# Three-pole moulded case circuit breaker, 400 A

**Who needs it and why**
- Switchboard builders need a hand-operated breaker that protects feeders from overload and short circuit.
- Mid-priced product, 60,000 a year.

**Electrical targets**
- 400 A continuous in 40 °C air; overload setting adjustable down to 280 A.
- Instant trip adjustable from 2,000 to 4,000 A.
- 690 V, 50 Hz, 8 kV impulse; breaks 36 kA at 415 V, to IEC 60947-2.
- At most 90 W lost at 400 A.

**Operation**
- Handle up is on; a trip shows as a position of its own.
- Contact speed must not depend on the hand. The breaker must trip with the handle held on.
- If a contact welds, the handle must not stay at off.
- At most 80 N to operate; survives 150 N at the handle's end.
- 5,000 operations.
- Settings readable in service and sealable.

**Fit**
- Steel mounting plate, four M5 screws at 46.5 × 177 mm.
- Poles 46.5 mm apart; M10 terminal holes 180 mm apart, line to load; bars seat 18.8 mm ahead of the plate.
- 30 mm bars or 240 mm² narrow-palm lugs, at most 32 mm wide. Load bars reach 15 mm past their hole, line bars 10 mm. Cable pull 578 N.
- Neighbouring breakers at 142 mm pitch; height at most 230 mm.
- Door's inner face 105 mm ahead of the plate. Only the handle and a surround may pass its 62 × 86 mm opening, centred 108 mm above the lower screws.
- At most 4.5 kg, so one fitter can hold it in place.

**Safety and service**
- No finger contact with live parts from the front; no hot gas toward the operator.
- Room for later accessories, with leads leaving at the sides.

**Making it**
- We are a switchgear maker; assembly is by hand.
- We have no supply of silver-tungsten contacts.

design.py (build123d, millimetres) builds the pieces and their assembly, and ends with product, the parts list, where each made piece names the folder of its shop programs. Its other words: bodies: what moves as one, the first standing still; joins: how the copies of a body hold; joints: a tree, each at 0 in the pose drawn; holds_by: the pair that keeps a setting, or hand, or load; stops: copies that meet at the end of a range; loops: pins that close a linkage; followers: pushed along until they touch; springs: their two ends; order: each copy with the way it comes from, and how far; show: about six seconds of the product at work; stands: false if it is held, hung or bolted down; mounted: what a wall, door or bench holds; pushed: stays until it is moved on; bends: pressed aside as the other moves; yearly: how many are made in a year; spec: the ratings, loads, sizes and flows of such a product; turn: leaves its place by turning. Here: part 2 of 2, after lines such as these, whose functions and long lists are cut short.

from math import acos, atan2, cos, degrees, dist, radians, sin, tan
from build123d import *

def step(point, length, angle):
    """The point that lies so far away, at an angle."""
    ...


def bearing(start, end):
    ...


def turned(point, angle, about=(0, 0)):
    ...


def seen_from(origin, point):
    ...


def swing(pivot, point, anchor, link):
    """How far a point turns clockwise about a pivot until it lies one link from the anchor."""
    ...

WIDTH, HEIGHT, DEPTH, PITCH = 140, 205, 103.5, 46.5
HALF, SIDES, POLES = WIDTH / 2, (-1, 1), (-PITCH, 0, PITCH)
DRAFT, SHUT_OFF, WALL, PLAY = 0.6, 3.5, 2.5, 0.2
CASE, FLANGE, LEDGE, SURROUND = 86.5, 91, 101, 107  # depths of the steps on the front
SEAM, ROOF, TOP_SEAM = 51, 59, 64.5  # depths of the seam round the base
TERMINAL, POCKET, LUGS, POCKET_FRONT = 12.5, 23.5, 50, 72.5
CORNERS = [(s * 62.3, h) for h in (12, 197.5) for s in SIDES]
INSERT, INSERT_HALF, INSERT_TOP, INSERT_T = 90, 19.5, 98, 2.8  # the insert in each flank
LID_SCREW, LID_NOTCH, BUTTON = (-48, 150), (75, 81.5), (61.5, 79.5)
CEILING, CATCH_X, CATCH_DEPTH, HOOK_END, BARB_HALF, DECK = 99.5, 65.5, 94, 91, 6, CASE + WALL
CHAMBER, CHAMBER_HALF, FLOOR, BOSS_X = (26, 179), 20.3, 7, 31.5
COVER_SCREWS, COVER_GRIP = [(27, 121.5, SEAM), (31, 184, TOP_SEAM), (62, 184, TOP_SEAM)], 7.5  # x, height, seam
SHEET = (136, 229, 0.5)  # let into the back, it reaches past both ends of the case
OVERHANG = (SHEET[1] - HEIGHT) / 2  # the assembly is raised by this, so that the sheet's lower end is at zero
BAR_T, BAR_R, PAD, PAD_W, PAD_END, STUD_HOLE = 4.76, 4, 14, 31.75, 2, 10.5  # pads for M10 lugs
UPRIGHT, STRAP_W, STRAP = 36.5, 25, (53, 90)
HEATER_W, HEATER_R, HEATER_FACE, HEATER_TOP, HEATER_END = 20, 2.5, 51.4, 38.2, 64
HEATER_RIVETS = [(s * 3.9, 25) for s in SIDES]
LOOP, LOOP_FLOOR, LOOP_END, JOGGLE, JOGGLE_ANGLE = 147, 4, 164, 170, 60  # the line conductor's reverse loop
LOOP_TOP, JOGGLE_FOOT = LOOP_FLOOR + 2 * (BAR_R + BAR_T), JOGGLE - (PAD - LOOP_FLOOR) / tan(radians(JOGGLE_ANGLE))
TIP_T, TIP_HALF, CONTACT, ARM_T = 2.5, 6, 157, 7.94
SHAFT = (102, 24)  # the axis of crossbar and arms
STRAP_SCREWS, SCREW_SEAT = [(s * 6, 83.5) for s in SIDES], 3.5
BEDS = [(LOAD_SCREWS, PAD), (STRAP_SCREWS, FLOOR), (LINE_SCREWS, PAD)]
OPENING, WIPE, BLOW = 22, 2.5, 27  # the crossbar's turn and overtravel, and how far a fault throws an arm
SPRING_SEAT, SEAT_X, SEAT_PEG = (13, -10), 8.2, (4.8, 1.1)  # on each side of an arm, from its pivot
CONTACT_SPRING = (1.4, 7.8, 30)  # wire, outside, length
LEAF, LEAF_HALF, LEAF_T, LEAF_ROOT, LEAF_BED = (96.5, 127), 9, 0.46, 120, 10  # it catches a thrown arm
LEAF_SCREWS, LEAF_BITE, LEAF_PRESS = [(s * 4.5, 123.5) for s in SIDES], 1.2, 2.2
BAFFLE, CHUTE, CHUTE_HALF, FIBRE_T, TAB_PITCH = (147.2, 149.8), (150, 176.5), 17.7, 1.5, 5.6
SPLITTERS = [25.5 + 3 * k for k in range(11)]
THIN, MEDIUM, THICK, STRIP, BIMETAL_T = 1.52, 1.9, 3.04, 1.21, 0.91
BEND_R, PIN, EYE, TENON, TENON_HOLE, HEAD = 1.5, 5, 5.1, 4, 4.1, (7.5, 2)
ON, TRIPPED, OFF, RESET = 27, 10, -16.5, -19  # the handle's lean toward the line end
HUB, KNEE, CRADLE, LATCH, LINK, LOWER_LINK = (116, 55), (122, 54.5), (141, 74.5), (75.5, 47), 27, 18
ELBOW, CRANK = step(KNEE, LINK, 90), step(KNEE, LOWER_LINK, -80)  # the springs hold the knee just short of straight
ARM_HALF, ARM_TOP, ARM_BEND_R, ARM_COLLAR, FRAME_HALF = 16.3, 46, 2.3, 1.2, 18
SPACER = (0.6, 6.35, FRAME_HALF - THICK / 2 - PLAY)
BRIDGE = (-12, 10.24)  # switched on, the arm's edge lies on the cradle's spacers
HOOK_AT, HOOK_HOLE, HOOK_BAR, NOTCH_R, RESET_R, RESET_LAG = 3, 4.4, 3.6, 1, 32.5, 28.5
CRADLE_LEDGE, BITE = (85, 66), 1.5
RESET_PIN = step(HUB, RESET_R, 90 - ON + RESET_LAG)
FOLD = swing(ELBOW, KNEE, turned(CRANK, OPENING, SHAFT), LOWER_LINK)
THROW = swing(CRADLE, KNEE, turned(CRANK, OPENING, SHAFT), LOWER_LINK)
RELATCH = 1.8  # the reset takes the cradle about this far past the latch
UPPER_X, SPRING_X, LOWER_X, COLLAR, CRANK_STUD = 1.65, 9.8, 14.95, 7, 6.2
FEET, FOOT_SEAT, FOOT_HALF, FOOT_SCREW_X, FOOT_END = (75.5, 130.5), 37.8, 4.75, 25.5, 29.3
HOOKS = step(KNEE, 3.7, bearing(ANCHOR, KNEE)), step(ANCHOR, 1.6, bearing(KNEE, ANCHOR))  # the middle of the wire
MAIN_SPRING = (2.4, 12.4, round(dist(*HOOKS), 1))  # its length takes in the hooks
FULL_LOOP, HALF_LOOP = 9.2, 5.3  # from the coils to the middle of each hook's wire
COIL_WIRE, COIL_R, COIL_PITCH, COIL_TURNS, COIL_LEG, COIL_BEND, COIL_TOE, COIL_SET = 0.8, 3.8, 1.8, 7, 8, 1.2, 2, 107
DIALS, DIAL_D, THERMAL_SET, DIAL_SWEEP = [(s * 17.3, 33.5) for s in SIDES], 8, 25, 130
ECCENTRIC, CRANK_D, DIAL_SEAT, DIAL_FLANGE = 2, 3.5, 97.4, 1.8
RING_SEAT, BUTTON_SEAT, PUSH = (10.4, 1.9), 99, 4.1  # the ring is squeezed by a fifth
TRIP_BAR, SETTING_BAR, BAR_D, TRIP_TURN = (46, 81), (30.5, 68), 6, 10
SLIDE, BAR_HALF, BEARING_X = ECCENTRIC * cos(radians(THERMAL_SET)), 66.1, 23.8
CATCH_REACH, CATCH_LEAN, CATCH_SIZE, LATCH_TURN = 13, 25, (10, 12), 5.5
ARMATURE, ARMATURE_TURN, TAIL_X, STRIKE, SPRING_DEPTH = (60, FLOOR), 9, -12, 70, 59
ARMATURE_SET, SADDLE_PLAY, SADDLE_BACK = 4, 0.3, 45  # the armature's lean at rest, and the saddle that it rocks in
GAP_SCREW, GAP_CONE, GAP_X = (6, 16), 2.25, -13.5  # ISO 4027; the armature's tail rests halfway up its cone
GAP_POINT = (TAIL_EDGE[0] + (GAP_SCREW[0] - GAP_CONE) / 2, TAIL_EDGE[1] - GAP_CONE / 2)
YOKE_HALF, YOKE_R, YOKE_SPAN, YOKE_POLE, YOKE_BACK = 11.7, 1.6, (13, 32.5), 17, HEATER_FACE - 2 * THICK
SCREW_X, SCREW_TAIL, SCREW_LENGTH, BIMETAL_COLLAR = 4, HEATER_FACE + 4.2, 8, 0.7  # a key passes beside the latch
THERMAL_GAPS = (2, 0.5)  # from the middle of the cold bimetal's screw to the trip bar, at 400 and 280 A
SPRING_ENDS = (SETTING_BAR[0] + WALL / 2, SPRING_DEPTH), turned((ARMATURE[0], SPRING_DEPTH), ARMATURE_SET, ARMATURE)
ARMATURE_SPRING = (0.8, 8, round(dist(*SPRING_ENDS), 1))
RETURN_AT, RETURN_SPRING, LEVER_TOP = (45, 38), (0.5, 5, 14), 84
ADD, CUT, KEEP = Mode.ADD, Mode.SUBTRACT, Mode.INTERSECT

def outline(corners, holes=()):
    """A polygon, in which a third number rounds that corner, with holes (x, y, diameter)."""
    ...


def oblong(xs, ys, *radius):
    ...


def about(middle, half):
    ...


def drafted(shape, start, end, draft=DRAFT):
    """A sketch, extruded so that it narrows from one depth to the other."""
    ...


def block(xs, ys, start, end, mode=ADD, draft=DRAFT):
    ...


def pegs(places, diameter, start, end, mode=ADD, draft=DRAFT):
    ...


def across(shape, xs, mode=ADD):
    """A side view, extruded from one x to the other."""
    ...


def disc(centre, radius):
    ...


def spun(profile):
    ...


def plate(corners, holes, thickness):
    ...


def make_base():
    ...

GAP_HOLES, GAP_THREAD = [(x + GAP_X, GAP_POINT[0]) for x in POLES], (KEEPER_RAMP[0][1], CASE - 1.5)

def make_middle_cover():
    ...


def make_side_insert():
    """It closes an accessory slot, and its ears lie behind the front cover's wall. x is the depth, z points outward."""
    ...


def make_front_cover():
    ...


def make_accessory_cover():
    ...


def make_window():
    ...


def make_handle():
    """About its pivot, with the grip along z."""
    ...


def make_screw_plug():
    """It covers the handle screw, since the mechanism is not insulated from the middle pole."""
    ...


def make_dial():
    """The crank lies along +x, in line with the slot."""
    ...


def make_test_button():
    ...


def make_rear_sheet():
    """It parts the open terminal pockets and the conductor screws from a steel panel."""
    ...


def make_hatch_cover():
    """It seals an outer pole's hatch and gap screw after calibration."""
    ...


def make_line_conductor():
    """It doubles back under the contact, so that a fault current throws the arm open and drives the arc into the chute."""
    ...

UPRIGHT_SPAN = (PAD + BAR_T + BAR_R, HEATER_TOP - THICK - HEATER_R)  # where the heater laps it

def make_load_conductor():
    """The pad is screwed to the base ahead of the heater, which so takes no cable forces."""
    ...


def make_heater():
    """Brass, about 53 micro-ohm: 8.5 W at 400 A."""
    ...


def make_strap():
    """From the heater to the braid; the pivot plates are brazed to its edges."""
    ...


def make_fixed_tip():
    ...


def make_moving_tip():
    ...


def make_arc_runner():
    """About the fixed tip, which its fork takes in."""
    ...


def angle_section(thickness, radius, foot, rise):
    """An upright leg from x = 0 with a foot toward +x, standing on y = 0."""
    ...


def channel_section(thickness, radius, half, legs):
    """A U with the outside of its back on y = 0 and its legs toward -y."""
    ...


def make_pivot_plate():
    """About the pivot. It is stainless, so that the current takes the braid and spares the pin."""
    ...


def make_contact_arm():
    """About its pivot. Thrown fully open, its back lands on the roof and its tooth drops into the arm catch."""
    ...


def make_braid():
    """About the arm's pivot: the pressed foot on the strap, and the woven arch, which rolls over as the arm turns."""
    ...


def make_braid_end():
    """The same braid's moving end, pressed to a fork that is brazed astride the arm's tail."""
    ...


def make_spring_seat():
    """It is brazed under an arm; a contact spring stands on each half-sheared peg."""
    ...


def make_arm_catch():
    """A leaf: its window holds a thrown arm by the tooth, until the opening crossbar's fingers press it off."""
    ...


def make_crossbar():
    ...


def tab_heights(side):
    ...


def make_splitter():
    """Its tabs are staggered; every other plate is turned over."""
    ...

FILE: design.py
def make_chute_wall():
    holes = [(h, depth - PAD, 3.15) for k, depth in enumerate(SPLITTERS) for h in tab_heights((-1)**k)]
    return plate(oblong((0, CHUTE[1] - CHUTE[0]), (0, ROOF - PAD - PLAY), 1), holes, FIBRE_T)


def make_vent_plate():
    with BuildPart() as vent:
        with BuildSketch():
            add(outline(oblong((-19.4, 19.4), (0, ROOF - PAD - BAR_T - PLAY), 1)))
            with Locations((0, 20.5)), GridLocations(6.8, 0, 5, 1):
                SlotOverall(32, 3.6, rotation=90, mode=CUT)
        extrude(amount=FIBRE_T)
    return vent.part


def coil_path():
    """The latch spring's wire: a toe in the latch, a leg, the coil, a leg, and a toe in the side plate."""
    rise, reach = COIL_PITCH * COIL_TURNS, COIL_BEND + COIL_TOE
    with BuildLine() as path:
        coil = Helix(COIL_PITCH, rise, COIL_R, lefthand=True)
        for end, way in ((0, -1), (1, 1)):
            knuckle = coil @ end + (0, -way * COIL_LEG, 0)
            FilletPolyline(coil @ end, knuckle, knuckle + (0, 0, way * reach), radius=COIL_BEND)
    return path.wire()


TOE_HOLES = [turned((COIL_R, -way * COIL_LEG), COIL_SET - 2.5 * way) for way in SIDES]  # about the latch's pivot
RESET_LEDGE = turned(RESET_PIN, ON - RESET, HUB)[1] - HEAD[0] / 2  # the reset pin's head lands here
FRAME_EDGE = FOOT_SEAT + THIN + BEND_R + 1
FRAME_SIDE = [(FEET[1] + FOOT_HALF, FRAME_EDGE + 8, 3), (146, 64, 3), (146, 80, 4), (135, 80, 4), (126, RESET_LEDGE, 3),
              (82, RESET_LEDGE, 3), (FEET[0] - FOOT_HALF, 58, 3)]
FRAME_HOLES = [*((*p, TENON_HOLE) for p in (HUB, CRADLE, LATCH)),
               (LATCH[0] + TOE_HOLES[1][0], LATCH[1] + TOE_HOLES[1][1], 1.6)]


def frame_side(bottom):
    """The side plate's outline, with its two feet reaching to the given depth."""
    (a, b), (c, d) = (about(h, FOOT_HALF) for h in FEET)
    return [(a, bottom), (b, bottom), (b, FRAME_EDGE, 0.8), (c, FRAME_EDGE, 0.8), (c, bottom), (d, bottom), *FRAME_SIDE]


def make_right_side_plate():
    with BuildPart() as frame:
        section = angle_section(THIN, BEND_R, FOOT_END - FRAME_HALF, CASE)
        extrude(Pos(FRAME_HALF, 0, FOOT_SEAT) * Plane.XZ.location * section, -HEIGHT)
        across(outline(frame_side(FOOT_SEAT), FRAME_HOLES), (0, HALF), KEEP)
        pegs([(FOOT_SCREW_X, h) for h in FEET], 3.8, FOOT_SEAT, FOOT_SEAT + THIN, CUT, 0)
    return frame.part


def make_left_side_plate():
    return mirror(make_right_side_plate(), Plane.YZ)


ARM_LEG = [(BRIDGE[1], -4, 3), (-15, -6, 5), (-21.5, 31.5, 5), (BRIDGE[0], 37, 2)]
ARM_HOLES = [(0, 0, EYE), (*step((0, 0), RESET_R, 90 + RESET_LAG), 5.1)]
HOOK_EYE, HOOK_NOTCH = HOOK_AT - (HOOK_BAR + HOOK_HOLE) / 2, HOOK_AT + HOOK_BAR / 2


def make_handle_arm():
    """Each main spring hooks round the bar between a hole and a notch; the legs keep the lower links on."""
    with BuildPart() as arm:
        extrude(Pos(Z=ARM_TOP) * Plane.XZ.location * channel_section(THIN, ARM_BEND_R, ARM_HALF, 60), 30, both=True)
        across(outline(ARM_LEG + [(y, ARM_TOP) for y in BRIDGE], ARM_HOLES), (-20, 20), KEEP)
        pegs([(0, 0)], 3 + THIN, ARM_TOP, ARM_TOP - THIN - ARM_COLLAR, draft=0)
        pegs([(0, 0)], 3, ARM_TOP, ARM_TOP - THIN - ARM_COLLAR, CUT, 0)
        with BuildSketch(Plane.XY.offset(ARM_TOP)), GridLocations(2 * SPRING_X, 0, 2, 1):
            with Locations((0, HOOK_EYE)):
                Circle(HOOK_HOLE / 2)
            with Locations((0, HOOK_NOTCH + BRIDGE[1] / 2)):
                RectangleRounded(HOOK_HOLE, BRIDGE[1], NOTCH_R)
        extrude(amount=-THIN, mode=CUT)
    return arm.part


def make_cradle(stock=0):
    """About its pivot: reset ramp, latch ledge (with stock for grinding), guard arc, and the knee's stop."""
    off, tripped = turned(RESET_PIN, ON - OFF, HUB), turned(turned(RESET_PIN, ON - TRIPPED, HUB), THROW, CRADLE)
    slope, knee_stop, ledge = bearing(off, tripped), KNEE[0] + COLLAR / 2, step(CRADLE_LEDGE, stock, 90)
    ramp = [step(step(pin, PIN / 2, slope - 90), run, slope) for pin, run in ((tripped, 1.3), (off, -3.3))]
    guard = turned(CRADLE_LEDGE, THROW + 2, CRADLE)
    reach = dist(CRADLE, CRADLE_LEDGE)
    bulge = step(CRADLE, reach / cos(radians(THROW / 2 + 1)), bearing(CRADLE, CRADLE_LEDGE) + THROW / 2 + 1)
    side = [(146.7, 68.7, 5.5), (146.7, 80.3, 5.5), (136, 80.3, 5), (126, 87.3, 5), (116.2, 87.3, 5.5), (116.2, 75, 3),
            (*ramp[0], 2.5), (*ramp[1], 1.5), (ledge[0] + 3.5, ledge[1]), ledge, (*bulge, reach - 1), guard,
            (99, 48.5, 2), (99.5, 64.3, 4), (107.5, 64.3, 4), (115, 59.8, 20), (knee_stop, 58.5, 1.5),
            (knee_stop, 52.5, 0.8), (129.5, 53.3, 2), (137, 68.7, 3)]
    return plate([(*seen_from(CRADLE, c), *c[2:]) for c in side], [(0, 0, EYE), (*seen_from(CRADLE, ELBOW), EYE)], THICK)


def make_latch(stock=0):
    """About its pivot. Unless the catch props the tail, the cradle pushes the hook off, up to a friction of 0.42."""
    tooth = step(step(TRIP_BAR, CATCH_REACH, CATCH_LEAN), 0.4, CATCH_LEAN - 90)
    (throat, tip), face = about(CRADLE_LEDGE[0], BITE), CRADLE_LEDGE[1] - stock
    side = [(81.8, 40.7, 6), (throat, face), (tip, face), (tip - 0.7, 70, 1), (79, 71, 2),
            (76, 65, 3), (73, 55, 2.5), (65.5, 56, 2.5), (65.5, 68, 8), (69.5, 80, 8), (69.5, 96.5, 3),
            (*step(tooth, 4.5, CATCH_LEAN + 90), 1.5), tooth, (*step(tooth, 8, CATCH_LEAN + 5), 1.5),
            (64.3, 80, 8), (60, 68, 8), (60, 50, 6), (66, 40.7, 6)]
    return plate([(*seen_from(LATCH, c), *c[2:]) for c in side], [(0, 0, EYE), (*TOE_HOLES[0], 1.6)], THICK)


def make_latch_spring():
    path = coil_path()
    with BuildPart() as spring:
        with BuildSketch(Plane(path @ 0, z_dir=path % 0)):
            Circle(COIL_WIRE / 2)
        sweep(path=path)
    return spring.part


def toggle_link(length):
    """It turns on the knee pin, and is riveted to a tenon at its far end."""
    return plate(oblong((-4.5, length + 4.5), (-4.5, 4.5), 4.2), [(0, 0, EYE), (length, 0, TENON_HOLE)], STRIP)


def make_link():
    return toggle_link(LINK)


def make_lower_link():
    return toggle_link(LOWER_LINK)


def tenon(shoulder, grip=THIN, head=0.8):
    """A pin's end, from its shoulder through a plate to the riveted head."""
    face = shoulder + grip
    return [(PIN / 2, shoulder), (TENON / 2, shoulder), (TENON / 2, face), (2.8, face), (2.8, face + head), (0, face + head)]


def both_ends(half):
    return [(r, -z) for r, z in reversed(half)] + half


def made_head(face):
    """A rivet's head, under the given face."""
    return [(0, -face - HEAD[1]), (HEAD[0] / 2, -face - HEAD[1]), (HEAD[0] / 2, -face), (PIN / 2, -face)]


def make_frame_pin():
    return spun(both_ends(tenon(FRAME_HALF)))


def make_handle_stud():
    return spun([(0, 0), (PIN / 2, 0), *tenon(FRAME_HALF - ARM_HALF)])


KNEE_PROFILE = both_ends([(COLLAR / 2, UPPER_X), (PIN / 2, UPPER_X), (PIN / 2, ARM_HALF - PLAY), (0, ARM_HALF - PLAY)])


def make_knee_pin():
    return spun(KNEE_PROFILE)


def make_pivot_pin():
    return spun(both_ends(tenon(STRAP_W / 2)))


def make_elbow_rivet():
    return spun(both_ends(tenon(UPPER_X, STRIP, 0.5)))


def make_crank_stud():
    return spun([(0, 0), (PIN / 2, 0), *tenon(CRANK_STUD, STRIP)])


def make_reset_pin():
    return spun(both_ends(made_head(ARM_HALF + THIN)[::-1]))


def tube(wall, outside, length):
    return spun(oblong((outside / 2 - wall, outside / 2), (0, length)))


def make_spacer():
    return tube(*SPACER)


def make_main_spring():
    """Its coils, a full loop round the knee pin, and a half loop round the handle arm's bar."""
    wire, outside, length = MAIN_SPRING
    radius = (outside - wire) / 2
    with BuildPart() as spring:
        add(Pos(Z=FULL_LOOP) * tube(wire, outside, length - FULL_LOOP - HALF_LOOP))
        with Locations(Pos(Z=radius) * Rot(X=90), Pos(Z=length - radius) * Rot(X=90)):
            Torus(radius, wire / 2 - 0.05)
        pegs([(0, 0)], outside - 2 * wire, length / 2, length - HALF_LOOP, CUT, 0)
        pegs([(0, 0)], 2 * outside, 0, length, KEEP, 0)
    return spring.part


def make_contact_spring():
    return tube(*CONTACT_SPRING)


def make_armature_spring():
    return tube(*ARMATURE_SPRING)


def make_return_spring():
    return tube(*RETURN_SPRING)


BIMETAL_FACE = [(11, 18, 1), (11, 34, 5), (SCREW_X + 4, STRIKE + 4, 2), (SCREW_X - 4, STRIKE + 4, 2), (-11, 31, 5),
                (-11, 18, 1)]


def make_bimetal():
    with BuildPart() as strip:
        extrude(outline(BIMETAL_FACE, [(*place, 3.1) for place in HEATER_RIVETS]), BIMETAL_T)
        pegs([(SCREW_X, STRIKE)], 2 + BIMETAL_T, 0, BIMETAL_T + BIMETAL_COLLAR, draft=0)
        pegs([(SCREW_X, STRIKE)], 2, 0, BIMETAL_T + BIMETAL_COLLAR, CUT, 0)
    return strip.part


YOKE_LEG = [(2 * THICK, YOKE_SPAN[0]), *((ARMATURE[0] - (depth - FLOOR) * tan(radians(ARMATURE_TURN)) - YOKE_BACK, depth)
                                         for depth in (YOKE_POLE, YOKE_SPAN[1]))]


def make_yoke():
    """Its wide back carries the flux; the legs taper to pole faces that lean, so that the armature lands flat."""
    with BuildPart() as yoke:
        extrude(Rot(Z=180) * channel_section(THICK, YOKE_R, YOKE_HALF, 20), YOKE_SPAN[1])
        across(outline([(0, YOKE_SPAN[1]), (0, YOKE_SPAN[0]), *YOKE_LEG]), (-20, 20), KEEP)
        for place in HEATER_RIVETS:
            extrude(Plane.XZ * disc(place, 1.55), -THICK, mode=CUT)
    return yoke.part


ARMATURE_FACE = [(19.2, 0, 0.8), (19.2, 35, 2), (TAIL_X + 5.4, 35, 3), (TAIL_X + 5.4, STRIKE - FLOOR, 0.8),
                 (-19.2, STRIKE - FLOOR, 0.8), (-19.2, 0, 0.8), (-13.2, 0, 0.8), (-13.2, 10, 1), (13.2, 10, 1), (13.2, 0, 0.8)]
SPRING_PEG, ARMATURE_PILOT = (5.5, 1.4), (TAIL_X, 35, 3.5)


def make_armature():
    """It stands astride the conductor and rocks on its feet; a half-sheared peg seats the spring."""
    place = [(TAIL_X, SPRING_DEPTH - FLOOR)]
    with BuildPart() as armature:
        extrude(outline(ARMATURE_FACE, [ARMATURE_PILOT]), THICK)
        pegs(place, SPRING_PEG[0], THICK, THICK + SPRING_PEG[1], draft=0)
        pegs(place, SPRING_PEG[0], 0, SPRING_PEG[1], CUT, 0)
    return armature.part


def make_trip_catch():
    """The secondary latch: its end props the latch's tail."""
    return plate(oblong(about(0, CATCH_SIZE[0] / 2), (-CATCH_SIZE[1], 0), 0.8), [(0, -8.8, 2.5)], STRIP)


CATCH_PLACE = Rot(X=CATCH_LEAN) * Pos(0, CATCH_REACH, -STRIP / 2)


def make_trip_bar():
    """About its axis, in the middle of its slide."""
    dial = seen_from((0, TRIP_BAR[0]), DIALS[1])
    strike = turned(seen_from(TRIP_BAR, turned((ARMATURE[0], STRIKE), ARMATURE_TURN, ARMATURE)), TRIP_TURN)
    end, drop = BAR_HALF - SLIDE, STRIKE - TRIP_BAR[1] - 2.5
    face = SCREW_TAIL - SCREW_LENGTH - TRIP_BAR[0] - sum(THERMAL_GAPS) / 2 + (TRIP_BAR[1] - STRIKE) * tan(radians(DRAFT))
    rise = 4 * (THERMAL_GAPS[0] - THERMAL_GAPS[1]) / (2 * SLIDE)
    with BuildPart() as bar:
        across(disc((0, 0), BAR_D / 2), (-end, end))
        for x in POLES:  # a ramp for the bimetal's screw, and a finger for the armature
            add(drafted(Pos(x + SCREW_X) * outline([(-4, -2.9), (4, -2.9), (4, face + rise), (-4, face - rise)]), 0, drop))
            block(about(x + TAIL_X + 1.6, 1.2), (0, strike[0] + 0.1), 0, drop)
        for s in SIDES:  # the fork for the thermal dial's crank
            xs = (dial[0] + s * (CRANK_D / 2 + 0.1), dial[0] + s * (CRANK_D / 2 + 2.3))
            for depth in (-2.5, 2):
                block(xs, (dial[1] - 2.5, 0), 0, depth, draft=0)
        block(about(dial[0], CRANK_D / 2 + 1.3), about(dial[1], 5), 2, 0.7, CUT, 45)  # its lead-in
        for depth in (-1.5, LEVER_TOP - TRIP_BAR[1]):  # the test button's lever
            block((end - 7, end - 1.3), (0, BUTTON[1] - TRIP_BAR[0] + 3), 0, depth, draft=0)
        spring = (RETURN_AT[0] - SLIDE, RETURN_AT[1] - TRIP_BAR[0])
        for depth in (-1.5, 1.5):
            block(about(spring[0], 3.5), (spring[1] - 3, 0), 0, depth, draft=0)
        pegs([spring], 3.4, 1.5, 3, draft=10)
        nose = [turned(c, CATCH_LEAN) for c in ((0, -2.5), (6.3, -2.5), (7.5, -STRIP / 2), (7.5, 2.2), (0, 2.2))]
        for way in SIDES:
            with BuildPart():
                block((-7, 7), (-5, 10), 0, way * 8)
                across(outline(nose), (-7, 7), KEEP)
        add(CATCH_PLACE * make_trip_catch(), mode=CUT)
    return bar.part


def make_setting_bar():
    """About its axis. The magnetic dial rocks it, and its paddles set the load of all three armature springs."""
    peg, crank = SPRING_DEPTH - SETTING_BAR[1], DIALS[0][1] - SETTING_BAR[0]
    fork, slot = DIALS[0][0] + 1.4, CRANK_D / 2 + 0.25
    with BuildPart() as bar:
        across(disc((0, 0), BAR_D / 2), about(0, BAR_HALF))
        block(about(fork, 3), about(crank, slot + WALL), 0, 17)
        block(about(fork, 5), about(crank, slot), 17, 9.5, CUT)
        block(about(fork, 6), about(crank, slot + 1.1), 17, 14.3, CUT, 25)  # leads the dial's crank in
        for x in POLES:
            block(about(x + TAIL_X, 4), about(0, WALL / 2 + 0.15), 0, peg - 4)
            extrude(Plane.XZ * disc((x + TAIL_X, peg), SPRING_PEG[0] / 2 + PLAY), -WALL / 2 - 2, taper=10)
    return bar.part


def make_friction_ring():
    with BuildPart() as ring:
        Torus(4.75, 0.75)
    return ring.part


def make_heater_rivet():
    grip = 2 * THICK + BIMETAL_T
    return spun([(0, 1.8), (1.6, 1.4), (2.6, 0), (1.5, 0), (1.5, -grip), (2.6, -grip), (1.6, -grip - 1.4), (0, -grip - 1.8)])


def screw(diameter, length, head, high, point, socket=0):
    """A pan or button head, with a hexagon socket or else a cross recess."""
    shank = [(0, -length), (max(diameter / 2 - point, 0.4), -length), (diameter / 2, point - length), (diameter / 2, 0)]
    with BuildPart() as piece:
        add(spun([*shank, (head / 2, 0), (head / 2, high, high * (0.85 if socket else 0.5)), (0, high)]))
        with BuildSketch(Plane.XY.offset(high)):
            if socket:
                RegularPolygon(socket / 2, 6, major_radius=False)
            else:
                Rectangle(head / 2, 0.9)
                Rectangle(0.9, head / 2)
        extrude(amount=-0.6 * high, mode=CUT)
    return piece.part


def set_screw(diameter, length, point, socket, deep):
    radius = diameter / 2
    with BuildPart() as piece:
        add(spun([(0, -length), (radius - point, -length), (radius, point - length), (radius, 0), (0, 0)]))
        with BuildSketch():
            RegularPolygon(socket / 2, 6, major_radius=False)
        extrude(amount=-deep, mode=CUT)
    return piece.part


def make_calibration_screw():
    return set_screw(2, SCREW_LENGTH, 0.25, 0.9, 1.5)


def make_gap_screw():
    return set_screw(*GAP_SCREW, GAP_CONE, 3, 3.5)


def make_lock_nut():
    with BuildPart() as nut:
        with BuildSketch():
            RegularPolygon(2, 6, major_radius=False)
            Circle(1, mode=CUT)
        extrude(amount=1.6)
    return nut.part


def front(x=0, height=0, depth=0):
    """A place whose z points out of the breaker's front."""
    return Rot(X=90) * Pos(x, height + OVERHANG, depth)


def side(point, x=0, turn=0, way=1):
    """A place in the side view, whose z points across."""
    return front(x, *point) * Plane.YZ.location * Rot(Z=turn) * Rot(X=90 - 90 * way)


def downward(x, height, depth=0):
    """A place whose z points to the load end, with y the depth."""
    return front(x, height, depth) * Plane.XZ.location


def at(point, x=0):
    return [x, -point[1], point[0] + OVERHANG]


PULLS = [front(s * SPRING_X, *HOOKS[0]) * Rot(X=bearing(*HOOKS) - 90) * Rot(Z=90) for s in SIDES]
SEAT, SEAT_XS = (SHAFT[0] + SPRING_SEAT[0], SHAFT[1] + SPRING_SEAT[1]), [x + s * SEAT_X for x in POLES for s in SIDES]

if __name__ == "__main__":
    line, load, arm, braid = make_line_conductor(), make_load_conductor(), make_contact_arm(), make_braid()
    splitter, chute_wall, link, dial = make_splitter(), make_chute_wall(), make_link(), make_dial()
    tapping_screw, bar_screw = screw(3.5, 13, 6.6, 2.9, 2.8), screw(4, 8, 7.6, 2.2, 0.48, socket=2.5)
    assembly = Compound(children=[
        front() * make_base(),  # Base-1
        front() * make_middle_cover(),  # Middle cover-1
        front() * make_front_cover(),  # Front cover-1
        front() * make_accessory_cover(),  # Accessory cover-1
        front() * make_window(),  # Window-1
        *[front(0, INSERT, CASE) * Rot(Z=turn) * Pos(INSERT_T - HALF) * Rot(Y=-90) * make_side_insert()
          for turn in (0, 180)],  # Side insert
        front(0, *HUB) * Rot(X=-ON) * make_handle(),  # Handle-1
        *[front(*place, DIAL_SEAT) * Rot(Z=turn) * dial for place, turn in zip(DIALS, (0, THERMAL_SET))],  # Dial
        *[front(*place, DIAL_SEAT - RING_SEAT[1] / 2) * make_friction_ring() for place in DIALS],  # Friction ring
        front(*BUTTON, LEVER_TOP) * make_test_button(),  # Test button-1
        front() * make_rear_sheet(),  # Rear sheet-1
        *[front(x, 0, DECK) * make_hatch_cover() for x in POLES[::2]],  # Hatch cover
        *[front(x) * line for x in POLES],  # Line conductor
        *[front(x, CONTACT, LOOP_TOP) * make_fixed_tip() for x in POLES],  # Fixed tip
        *[front(x, CONTACT, LOOP_TOP) * make_arc_runner() for x in POLES],  # Arc runner
        *[front(x, CONTACT, LOOP_TOP + TIP_T) * make_moving_tip() for x in POLES],  # Moving tip
        *[side(SHAFT, x - ARM_T / 2) * arm for x in POLES],  # Contact arm
        *[front(x, *SHAFT) * braid for x in POLES],  # Braid
        *[front(x, *SHAFT) * make_braid_end() for x in POLES],  # Braid end
        *[front(x, *SEAT) * Pos(Z=-MEDIUM) * make_spring_seat() for x in POLES],  # Spring seat
        *[side(SHAFT, x + dx) * make_pivot_plate() for x in POLES for dx in (-STRAP_W / 2 - THIN, STRAP_W / 2)],  # Pivot plate
        *[side(SHAFT, x) * make_pivot_pin() for x in POLES],  # Pivot pin
        *[front(x, 0, LEAF_BED) * make_arm_catch() for x in POLES],  # Arm catch
        *[front(x + dx, h, LEAF_BED + LEAF_T) * screw(2.9, 6.5, 5.5, 2.4, 2.3)
          for x in POLES for dx, h in LEAF_SCREWS],  # Catch screw
        *[front(x, 0, FLOOR) * make_strap() for x in POLES],  # Strap
        *[front(x) * make_heater() for x in POLES],  # Heater
        *[front(x) * load for x in POLES],  # Load conductor
        *[front(x, *SEAT) * make_contact_spring() for x in SEAT_XS],  # Contact spring
        front(0, *SHAFT) * make_crossbar(),  # Crossbar-1
        *[front(x, CHUTE[0], depth) * Rot(Y=180 * k) * Pos(Z=-THIN / 2) * splitter
          for x in POLES for k, depth in enumerate(SPLITTERS)],  # Splitter
        *[side((CHUTE[s < 0], PAD), x + s * CHUTE_HALF, 90 - 90 * s, s) * chute_wall
          for x in POLES for s in SIDES],  # Chute wall
        *[downward(x, CHUTE[1] + 0.1 + FIBRE_T, PAD + BAR_T) * make_vent_plate() for x in POLES],  # Vent plate
        front() * make_left_side_plate(),  # Left side plate-1
        front() * make_right_side_plate(),  # Right side plate-1
        *[side(point) * make_frame_pin() for point in (CRADLE, LATCH)],  # Frame pin
        *[side(point, s * (THICK + PLAY) / 2, way=s) * make_spacer() for point in (CRADLE, LATCH) for s in SIDES],  # Spacer
        *[side(HUB, s * ARM_HALF, way=s) * make_handle_stud() for s in SIDES],  # Handle stud
        front(0, *HUB) * Rot(X=-ON) * make_handle_arm(),  # Handle arm-1
        side(RESET_PIN) * make_reset_pin(),  # Reset pin-1
        side(CRADLE, -THICK / 2) * make_cradle(),  # Cradle-1
        side(LATCH, -THICK / 2) * make_latch(),  # Latch-1
        side(LATCH, 3.4, COIL_SET) * make_latch_spring(),  # Latch spring-1
        *[side(KNEE, s * UPPER_X, bearing(KNEE, ELBOW), s) * link for s in SIDES],  # Link
        *[side(KNEE, s * LOWER_X, bearing(KNEE, CRANK), s) * make_lower_link() for s in SIDES],  # Lower link
        side(KNEE) * make_knee_pin(),  # Knee pin-1
        side(ELBOW) * make_elbow_rivet(),  # Elbow rivet-1
        *[side(CRANK, s * (LOWER_X - CRANK_STUD), way=s) * make_crank_stud() for s in SIDES],  # Crank stud
        *[place * make_main_spring() for place in PULLS],  # Main spring
        *[downward(x, HEATER_FACE + BIMETAL_T) * make_bimetal() for x in POLES],  # Bimetal
        *[front(x + SCREW_X, SCREW_TAIL, STRIKE) * Rot(X=-90) * make_calibration_screw() for x in POLES],  # Calibration screw
        *[front(x + SCREW_X, HEATER_FACE + BIMETAL_T, STRIKE) * Rot(X=-90) * make_lock_nut() for x in POLES],  # Lock nut
        *[front(x, YOKE_BACK) * make_yoke() for x in POLES],  # Yoke
        *[downward(x + dx, YOKE_BACK, depth) * make_heater_rivet()
          for x in POLES for dx, depth in HEATER_RIVETS],  # Heater rivet
        *[downward(x, *ARMATURE) * Rot(X=ARMATURE_SET) * Pos(Z=-THICK) * make_armature() for x in POLES],  # Armature
        *[downward(x + TAIL_X, *SPRING_ENDS[1]) * make_armature_spring() for x in POLES],  # Armature spring
        *[front(*place, GAP_POINT[1] + GAP_SCREW[1]) * make_gap_screw() for place in GAP_HOLES],  # Gap screw
        front(0, *SETTING_BAR) * make_setting_bar(),  # Setting bar-1
        front(SLIDE, *TRIP_BAR) * make_trip_bar(),  # Trip bar-1
        front(SLIDE, *TRIP_BAR) * CATCH_PLACE * make_trip_catch(),  # Trip catch-1
        front(*RETURN_AT, TRIP_BAR[1] + 1.5) * make_return_spring(),  # Return spring-1
        *[front(x + dx, h, bed - SCREW_SEAT) * Rot(X=180) * bar_screw
          for places, bed in BEDS for x in POLES for dx, h in places],  # Conductor screw
        *[front(s * FOOT_SCREW_X, h, FOOT_SEAT + THIN) * tapping_screw for s in SIDES for h in FEET],  # Tapping screw
        front(*LID_SCREW, DEPTH - 3) * tapping_screw,  # Tapping screw-5
        *[front(s * x, h, seam + COVER_GRIP) * screw(3.5, 19, 6.6, 2.9, 2.8)
          for x, h, seam in COVER_SCREWS for s in SIDES],  # Cover screw
        *[front(*place, CASE + 1.5) * screw(3.9, 32, 7.4, 3.2, 3.1) for place in CORNERS],  # Corner screw
        front(0, *HUB) * Rot(X=-ON) * Pos(Z=ARM_TOP + 3) * screw(3, 6, 5.6, 2.4, 0.36),  # Handle screw-1
        front(0, *HUB) * Rot(X=-ON) * Pos(Z=ARM_TOP + 3 + 2.4) * make_screw_plug(),  # Screw plug-1
    ])


def copies(name, *numbers):
    return [f"{name}-{n}" for n in numbers]


def made(material, finish, *names, **more):
    return {name: {"folder": name.lower().replace(" ", "_"), "material": material, "finish": finish, **more} for name in names}


def hinge(name, on, point, span=None, x=0, **more):
    return {"name": name, "type": "hinge", "on": on, "moves": name, "at": at(point, x), "axis": RIGHT,
            **({"range": span} if span else {}), **more}


def put(names, way=None, travel=40):
    return {"put": [names] if isinstance(names, str) else names, **({"from": way, "travel": travel} if way else {})}


def along_grip(length):
    height, depth = step((0, 0), length, 90 - ON)
    return [0, -depth, height]


def pair(name, n):
    return copies(name, 2 * n - 1, 2 * n)


def stack(n):
    return copies("Splitter", *range(len(SPLITTERS) * (n - 1) + 1, len(SPLITTERS) * n + 1))


def pole_steps(n):
    """One pole's line side and load side: each is built aside, then slid into the base."""
    left_plate, right_plate = pair("Pivot plate", n)
    return [
        {"group": f"line {n}", "steps": [
            put(f"Line conductor-{n}"), put(f"Fixed tip-{n}", FRONT), put(f"Arc runner-{n}", FRONT)]},
        {"put": [f"@line {n}"], "path": [[0, LOOP_FLOOR - PAD - 0.5, 0], [0, 0, 70]]},
        {"group": f"load {n}", "steps": [
            put(f"Heater-{n}"), {"put": [f"Yoke-{n}"], "path": [[0, 0, -2], [0, 40, 0]]}, put(f"Bimetal-{n}", FRONT),
            put(pair("Heater rivet", n), UP, 15), put(f"Calibration screw-{n}", UP, 10), put(f"Lock nut-{n}", UP, 10),
            put(f"Load conductor-{n}", BACK), put(f"Strap-{n}", BACK),
            {"group": f"arm {n}", "steps": [
                put(f"Contact arm-{n}"), put(f"Moving tip-{n}", BACK), put(f"Spring seat-{n}", BACK),
                put([f"Braid end-{n}", f"Braid-{n}"], FRONT),
                put(f"Pivot pin-{n}", LEFT), put(left_plate, LEFT), put(right_plate, RIGHT)]},
            put(f"@arm {n}", FRONT)]},
        {"put": [f"@load {n}"], "turn": {"at": at((PAD_END, PAD)), "axis": RIGHT, "angle": 7},
         "path": [[0, -0.1, 0], [0, 0, 29.8], [0, -100, 0]]},
        {"group": f"chute {n}", "steps": [
            put(pair("Chute wall", n)[0]), put(stack(n), RIGHT), put(pair("Chute wall", n)[1], RIGHT)]},
        put(f"@chute {n}", FRONT, 90)]


RIGHT, LEFT, FRONT, BACK, UP = [1, 0, 0], [-1, 0, 0], [0, -1, 0], [0, 1, 0], [0, 0, 1]
THREE, SIX = range(1, 4), range(1, 7)
RESET_CRANK = turned(turned(CRANK, OPENING, SHAFT), -RELATCH, CRADLE)  # seen from the cradle, at the end of the reset
FULL_FOLD = swing(ELBOW, KNEE, RESET_CRANK, LOWER_LINK)
KNEE_BEND = FULL_FOLD + bearing(turned(KNEE, -FULL_FOLD, ELBOW), RESET_CRANK) - bearing(KNEE, CRANK)
ARMATURE_PULL = ARMATURE_TURN - ARMATURE_SET
RESETTING = {"handle": ON - RESET, "cradle": RELATCH}
UNLATCHED = {"test button": PUSH, "latch": LATCH_TURN}

product = {
    "name": "Three-pole moulded case circuit breaker, 400 A",
    "yearly": 60000,
    "pieces": {
        **made("BMC", "#c3c5bf plastic", "Base"),
        **made("BMC", "#c8cbca plastic", "Middle cover"),
        **made("PC V0", "#64686a plastic", "Front cover", "Accessory cover"),
        **made("PC V0", "clear", "Window"),
        **made("PC V0", "#b9bbb7 plastic", "Side insert"),
        **made("PA6-GF30 V0", "#d6d8d4 plastic", "Handle", "Dial", "Test button"),
        **made("BMC", "black plastic", "Crossbar", "Trip bar", "Setting bar"),
        **made("vulcanised fibre", "#a8493c plastic", "Chute wall", "Vent plate", "Hatch cover"),
        **made("polyester film", "#c3c5bf plastic", "Rear sheet"),
        **made("copper ETP", "silver", "Line conductor", "Load conductor", "Strap", "Contact arm"),
        **made("stainless steel 304", "stainless steel", "Pivot plate", "Spring seat"),
        **made("brass C260", "brass", "Heater"),
        **made("silicone", "black rubber", "Screw plug"),
        **made("silver contact AgSnO2", "silver", "Fixed tip", "Moving tip"),
        **made("steel DC01", "nickel", "Splitter", "Arc runner"),
        **made("steel DC01", "zinc steel", "Yoke", "Armature"),
        **made("structural steel S355", "zinc steel", "Left side plate", "Right side plate", "Link", "Lower link"),
        **made("case-hardening steel 16MnCr5", "blackened steel", "Handle arm", "Cradle", "Latch", "Knee pin"),
        **made("spring steel", "blackened steel", "Trip catch"),
        **made("stainless spring steel 301", "stainless steel", "Arm catch", flexible=True),
        **made("bimetal strip steel", "steel", "Bimetal"),
        **made("mild steel S235", "zinc steel", "Spacer"),
        **made("bolt steel 23MnB4", "zinc steel", "Frame pin", "Handle stud", "Reset pin", "Pivot pin",
               "Elbow rivet", "Crank stud", set=True),
        **made("spring steel", "steel", "Main spring", "Contact spring", "Armature spring", "Return spring", "Latch spring"),
        # One unbroken braid takes each pole's current across the pivot; it flexes between its two listed parts
        **{name: {"bought": "flexible copper braid 120 mm2, four layers 24 x 2 of 0.05 strands, pressed ends",
                  "material": "copper", "finish": "copper", "grams": grams} for name, grams in (("Braid", 47), ("Braid end", 11))},
        "Friction ring": {"bought": "ORING 8x1.5"},
        "Heater rivet": {"bought": "RIVET 3x6.99"},
        "Calibration screw": {"bought": "ISO4026 M2x8"},
        "Gap screw": {"bought": "cone point set screw ISO 4027 M6x16, with a locking patch", "material": "steel",
                      "finish": "zinc steel", "grams": 2.2,
                      "threads": [{"male": True, "d": GAP_SCREW[0], "pitch": 1, "from": [0, 0, 0],
                                   "to": [0, 0, GAP_CONE - GAP_SCREW[1]]}]},
        "Lock nut": {"bought": "ISO4032 M2"},
        "Conductor screw": {"bought": "ISO7380 M4x8"},  # with a locking patch on the thread
        "Handle screw": {"bought": "ISO7045 M3x6"},  # with a locking patch on the thread
        "Tapping screw": {"bought": "TAPPING 3.5x13", "finish": "zinc steel"},
        "Catch screw": {"bought": "TAPPING 2.9x6.5", "finish": "zinc steel"},
        "Cover screw": {"bought": "TAPPING 3.5x19", "finish": "zinc steel"},
        "Corner screw": {"bought": "TAPPING 3.9x32", "finish": "blackened steel"},
    },
    "bodies": {
        "case": ["Base-1"],
        "handle": ["Handle-1", "Handle arm-1", "Handle screw-1", "Screw plug-1", "Reset pin-1"],
        "cradle": ["Cradle-1"],
        "toggle": ["Link-1", "Link-2", "Elbow rivet-1", "Knee pin-1"],
        "lower links": ["Lower link-1", "Lower link-2", "Crank stud-1", "Crank stud-2"],
        "crossbar": ["Crossbar-1"],
        "latch": ["Latch-1"],
        "trip bar": ["Trip bar-1", "Trip catch-1"],
        "setting bar": ["Setting bar-1"],
        "magnetic dial": ["Dial-1"],
        "thermal dial": ["Dial-2"],
        "test button": ["Test button-1"],
        **{f"arm {n}": [f"Contact arm-{n}", f"Moving tip-{n}", f"Spring seat-{n}", f"Braid end-{n}"] for n in THREE},
        **{f"armature {n}": [f"Armature-{n}"] for n in THREE},
        **{f"bimetal {n}": [f"Bimetal-{n}", f"Calibration screw-{n}", f"Lock nut-{n}"] for n in THREE},
    },

    "joins": [
        ["Window-1", "Front cover-1", "snap"], ["Accessory cover-1", "Front cover-1", "snap"],
        ["Trip bar-1", "Trip catch-1", "overmould"],
        ["Rear sheet-1", "Base-1", "glue"],
        *[[hatch, "Middle cover-1", "glue"] for hatch in pair("Hatch cover", 1)],
        *[[f"{piece}-{n}", f"{carrier}-{n}", "solder"] for n in THREE for piece, carrier in  # resistance brazed
          (("Fixed tip", "Line conductor"), ("Arc runner", "Line conductor"), ("Moving tip", "Contact arm"),
           ("Heater", "Load conductor"), ("Heater", "Strap"), ("Spring seat", "Contact arm"),
           ("Braid end", "Contact arm"), ("Braid", "Strap"))],
        *[[piece, f"Strap-{n}", "solder"] for n in THREE for piece in pair("Pivot plate", n)],  # likewise
        *[[f"Pivot pin-{n}", piece, "stake"] for n in THREE for piece in pair("Pivot plate", n)],
        ["Screw plug-1", "Handle-1", "press"],
        # The corners of the splitters' tabs bite into the fibre; the chamber then keeps the walls on them
        *[[splitter_copy, wall, "press"] for n in THREE for splitter_copy in stack(n) for wall in pair("Chute wall", n)],
        *[[pin, f"{hand} side plate-1", "stake"] for n, hand in enumerate(("Left", "Right"), 1)
          for pin in (*pair("Frame pin", 1), f"Handle stud-{n}")],
        ["Reset pin-1", "Handle arm-1", "stake"],
        *[["Elbow rivet-1", upper, "stake"] for upper in pair("Link", 1)],
        *[[stud, lower, "stake"] for stud, lower in zip(pair("Crank stud", 1), pair("Lower link", 1))],
    ],
    "joints": [
        # Only the handle is moved by hand; the main springs throw toggle, cradle and crossbar, and pivots are greased
        hinge("handle", "case", HUB, [0, ON - RESET], after={"toggle": -FOLD, "cradle": RELATCH}),
        hinge("cradle", "case", CRADLE, [-THROW, RELATCH], after={**UNLATCHED, "crossbar": OPENING}),
        hinge("toggle", "cradle", ELBOW, [-FULL_FOLD, 0], after=RESETTING),
        hinge("lower links", "toggle", KNEE, [0, KNEE_BEND], after=RESETTING),
        hinge("crossbar", "case", SHAFT, [0, OPENING], after={**UNLATCHED, "toggle": 0}),
        hinge("latch", "case", LATCH, [-5, LATCH_TURN], after={**RESETTING, "toggle": -FULL_FOLD, "test button": PUSH}),
        # The arms turn on their pivot pins, in line with the crossbar, whose heels stop them at -WIPE
        *[hinge(f"arm {n}", "crossbar", SHAFT, [-WIPE, BLOW], x) for n, x in zip(THREE, POLES)],
        *[hinge(f"armature {n}", "case", ARMATURE, [0, ARMATURE_PULL], x) for n, x in zip(THREE, POLES)],
        # Heat curls a bimetal over its whole free length
        *[hinge(f"bimetal {n}", "case", (HEATER_FACE, UPRIGHT_SPAN[1]), [0, 5], x, flexes=f"Bimetal-{n}", holds_by="load")
          for n, x in zip(THREE, POLES)],
        hinge("setting bar", "case", SETTING_BAR, [-9, 9]),
        {"name": "trip bar", "type": "turn-slide", "on": "case", "moves": "trip bar", "at": at(TRIP_BAR), "axis": RIGHT,
         "range": {"turn": [-TRIP_TURN, 0], "slide": [-2 * SLIDE, 0]}},
        *[{"name": name, "type": "hinge", "on": "case", "moves": name, "at": at((h, DIAL_SEAT), x), "axis": FRONT,
           "range": [start, start + DIAL_SWEEP], "holds_by": [f"Friction ring-{n}", f"Dial-{n}"]}
          for n, name, (x, h), start in zip((1, 2), ("magnetic dial", "thermal dial"), DIALS, (-DIAL_SWEEP / 2, 0))],
        {"name": "test button", "type": "slide", "on": "case", "moves": "test button", "at": at((BUTTON[1], DEPTH), BUTTON[0]),
         "axis": BACK, "range": [0, PUSH]},
    ],
    "loops": [{"between": ["lower links", "crossbar"], "at": at(CRANK), "axis": RIGHT}],
    "bends": [[f"Arm catch-{n}", piece] for n in THREE for piece in (f"Contact arm-{n}", "Crossbar-1")],
    "followers": [
        *[{"joint": f"arm {n}", "between": [f"Moving tip-{n}", f"Fixed tip-{n}"], "toward": -1} for n in THREE],
        {"joint": "setting bar", "between": ["Setting bar-1", "Dial-1"], "pushed": True},
        *[{"joint": f"armature {n}", "between": [f"Armature-{n}", f"Gap screw-{n}"], "toward": -1} for n in THREE],
        {"joint": "trip bar.slide", "between": ["Trip bar-1", "Dial-2"], "pushed": True},
        {"joint": "trip bar.turn", "between": ["Trip bar-1", "Test button-1", *copies("Armature", *THREE),
                                               *copies("Calibration screw", *THREE)], "toward": 1},
    ],
    "stops": [
        {"joint": "handle", "at": 0, "between": ["Handle arm-1", "Spacer-2"]},
        {"joint": "handle", "at": ON - RESET, "between": ["Reset pin-1", "Right side plate-1"]},
        {"joint": "toggle", "at": 0, "between": ["Knee pin-1", "Cradle-1"]},
        {"joint": "toggle", "at": -FULL_FOLD, "between": ["Crossbar-1", "Base-1"]},
        {"joint": "cradle", "at": -THROW, "between": ["Cradle-1", "Knee pin-1"]},
        *[{"joint": f"arm {n}", "at": BLOW, "between": [f"Contact arm-{n}", "Middle cover-1"]} for n in THREE],
        *[{"joint": f"armature {n}", "at": ARMATURE_PULL, "between": [f"Armature-{n}", f"Yoke-{n}"]} for n in THREE],
        {"joint": "test button", "at": 0, "between": ["Test button-1", "Accessory cover-1"]},
        {"joint": "test button", "at": PUSH, "between": ["Test button-1", "Middle cover-1"]},
    ],
    "springs": [
        *[{"copy": f"Main spring-{n}", "from": ["toggle", at(HOOKS[0], s * SPRING_X)], "to": ["handle", at(HOOKS[1], s * SPRING_X)]}
          for n, s in zip((1, 2), SIDES)],
        *[{"copy": f"Contact spring-{n}", "from": [f"arm {(n + 1) // 2}", at(SEAT, x)],
           "to": ["crossbar", at(step(SEAT, CONTACT_SPRING[2], 90), x)]} for n, x in zip(SIX, SEAT_XS)],
        *[{"copy": f"Armature spring-{n}", "from": [f"armature {n}", at(SPRING_ENDS[1], x + TAIL_X)],
           "to": ["setting bar", at(SPRING_ENDS[0], x + TAIL_X)]} for n, x in zip(THREE, POLES)],
        {"copy": "Return spring-1", "from": ["trip bar", at((RETURN_AT[1], TRIP_BAR[1] + 1.5), RETURN_AT[0])],
         "to": ["case", at((RETURN_AT[1], TRIP_BAR[1] + 1.5 + RETURN_SPRING[2]), RETURN_AT[0])]},
        {"copy": "Latch spring-1", "from": ["latch", at((LATCH[0] + TOE_HOLES[0][0], LATCH[1] + TOE_HOLES[0][1]), -1)],
         "to": ["case", at(FRAME_HOLES[-1], FRAME_HALF + THIN)]},
    ],
    "order": [
        put("Base-1"), put(copies("Arm catch", *THREE), FRONT, 90), put(copies("Catch screw", *SIX), FRONT, 90),
        *[entry for n in THREE for entry in pole_steps(n)],
        put(copies("Conductor screw", *range(1, 19)), BACK), put("Rear sheet-1", BACK),
        put(copies("Vent plate", *THREE), FRONT, 90), put(copies("Armature", *THREE), FRONT, 90),
        put("Setting bar-1", FRONT, 50), put(copies("Armature spring", *THREE), FRONT, 50),
        {"group": "trip bar", "steps": [put("Trip catch-1"), put("Trip bar-1", BACK)]},  # moulded round it
        put("@trip bar", FRONT),
        put(copies("Contact spring", *SIX), FRONT, 70),
        {"group": "mechanism", "steps": [
            put("Cradle-1"), put("Knee pin-1", BACK), put("Elbow rivet-1", LEFT), put("Link-1", LEFT), put("Link-2", RIGHT),
            {"group": "left link", "steps": [put("Lower link-1"), put("Crank stud-1", RIGHT)]}, put("@left link", LEFT),
            {"put": ["Crossbar-1"], "path": [[8, 0, 0], [0, 60, 0]]},
            {"group": "right link", "steps": [put("Lower link-2"), put("Crank stud-2", LEFT)]},
            {"put": ["@right link"], "path": [[8, 0, 0], [0, 80, 0]]},
            {"group": "handle arm", "steps": [put("Handle arm-1"), put("Reset pin-1", LEFT, 50)]},
            put("@handle arm", FRONT, 60), put(pair("Main spring", 1), UP),
            put("Frame pin-1", LEFT), put("Spacer-1", LEFT), put("Spacer-2", RIGHT),
            {"group": "left frame", "steps": [put("Left side plate-1"), put("Handle stud-1", RIGHT)]},
            {"put": ["@left frame"], "path": [[-4, 0, 0], [0, -80, 0]]},
            put("Frame pin-2", RIGHT, 100),
            *[put(name, RIGHT, 100) for name in ("Spacer-3", "Latch-1", "Spacer-4", "Latch spring-1")],
            {"group": "right frame", "steps": [put("Right side plate-1"), put("Handle stud-2", LEFT)]},
            {"put": ["@right frame"], "path": [[4, 0, 0], [0, -80, 0]]}]},
        put("@mechanism", FRONT, 100), put(copies("Tapping screw", 1, 2, 3, 4), FRONT, 70),
        put("Return spring-1", FRONT), put("Middle cover-1", FRONT, 90),
        put(copies("Cover screw", *SIX), FRONT, 60), put(copies("Gap screw", *THREE), FRONT),
        {"put": ["Handle-1"], "path": [along_grip(3), [0, -60, 0]]}, put("Handle screw-1", along_grip(1), 60),
        put("Screw plug-1", along_grip(1), 60),
        put(pair("Friction ring", 1), FRONT), put([*pair("Dial", 1), "Test button-1"], FRONT),
        put(pair("Hatch cover", 1), FRONT),  # once the poles are calibrated
        put(pair("Side insert", 1), FRONT), put("Front cover-1", FRONT, 60), put(copies("Corner screw", 1, 2, 3, 4), FRONT),
        {"put": ["Accessory cover-1"], "path": [[0, -4.6, 0], along_grip(50)]},
        put("Tapping screw-5", FRONT), put("Window-1", FRONT),
    ],
    "show": [{"move": {"cradle": 0, **move}, "seconds": seconds} for seconds, move in (
        (0.7, {"handle": ON - 3, "toggle": 0}), (0.3, {"handle": ON - OFF, "toggle": -FOLD}),  # off, with a snap
        (0.8, {"thermal dial": DIAL_SWEEP / 2, "magnetic dial": DIAL_SWEEP / 2, "toggle": -FOLD}),
        (0.8, {"handle": 6, "toggle": -FOLD}), (0.3, {"handle": 0, "toggle": 0}),  # on
        (0.7, {"test button": PUSH, "toggle": 0}), (0.2, {"latch": LATCH_TURN, "toggle": 0}),  # tripped
        (0.4, {"cradle": -THROW, "handle": ON - TRIPPED, "toggle": 0}),
        (0.4, {"handle": ON - (TRIPPED + OFF) / 2, "cradle": 1.3 - THROW / 2, "crossbar": OPENING}),  # reset
        (0.4, {"handle": ON - OFF, "crossbar": OPENING}),
        *[(0.15, {"cradle": RELATCH, "toggle": -FULL_FOLD, **move})
          for move in ({"handle": ON - RESET}, {"latch": 0}, {"test button": 0})],
        (0.6, {"handle": 6, "toggle": -FOLD}), (0.3, {"handle": 0, "toggle": 0}))],
    "stands": False,
    "mounted": ["Base-1"],  # the terminal pockets are open at the back, so the rear sheet parts them from a metal panel
    # 690 V is the highest working voltage; the 36 kA are rated at 415 V, to IEC 60947-2
    "spec": {"size": [WIDTH, None, SHEET[1]], "volts": 690, "amps": 400, "hz": 50, "ka": 36, "bil_kv": 8, "watts_lost": 75,
             "hot": {heater: 110 for heater in copies("Heater", *THREE)},  # at 400 A, in air of 40 C
             "loads": [{"joint": "handle", "newtons": 150},
                       {"on": "Load conductor-2", "newtons": 578, "way": [0, 0, -1],  # pull on a cable, IEC 60947-1
                        "at": at((TERMINAL - STUD_HOLE / 2, PAD + BAR_T / 2))}],
             "mates": [[f"{end} conductor-{n}", "lug M10"] for end in ("Line", "Load") for n in THREE]},
}
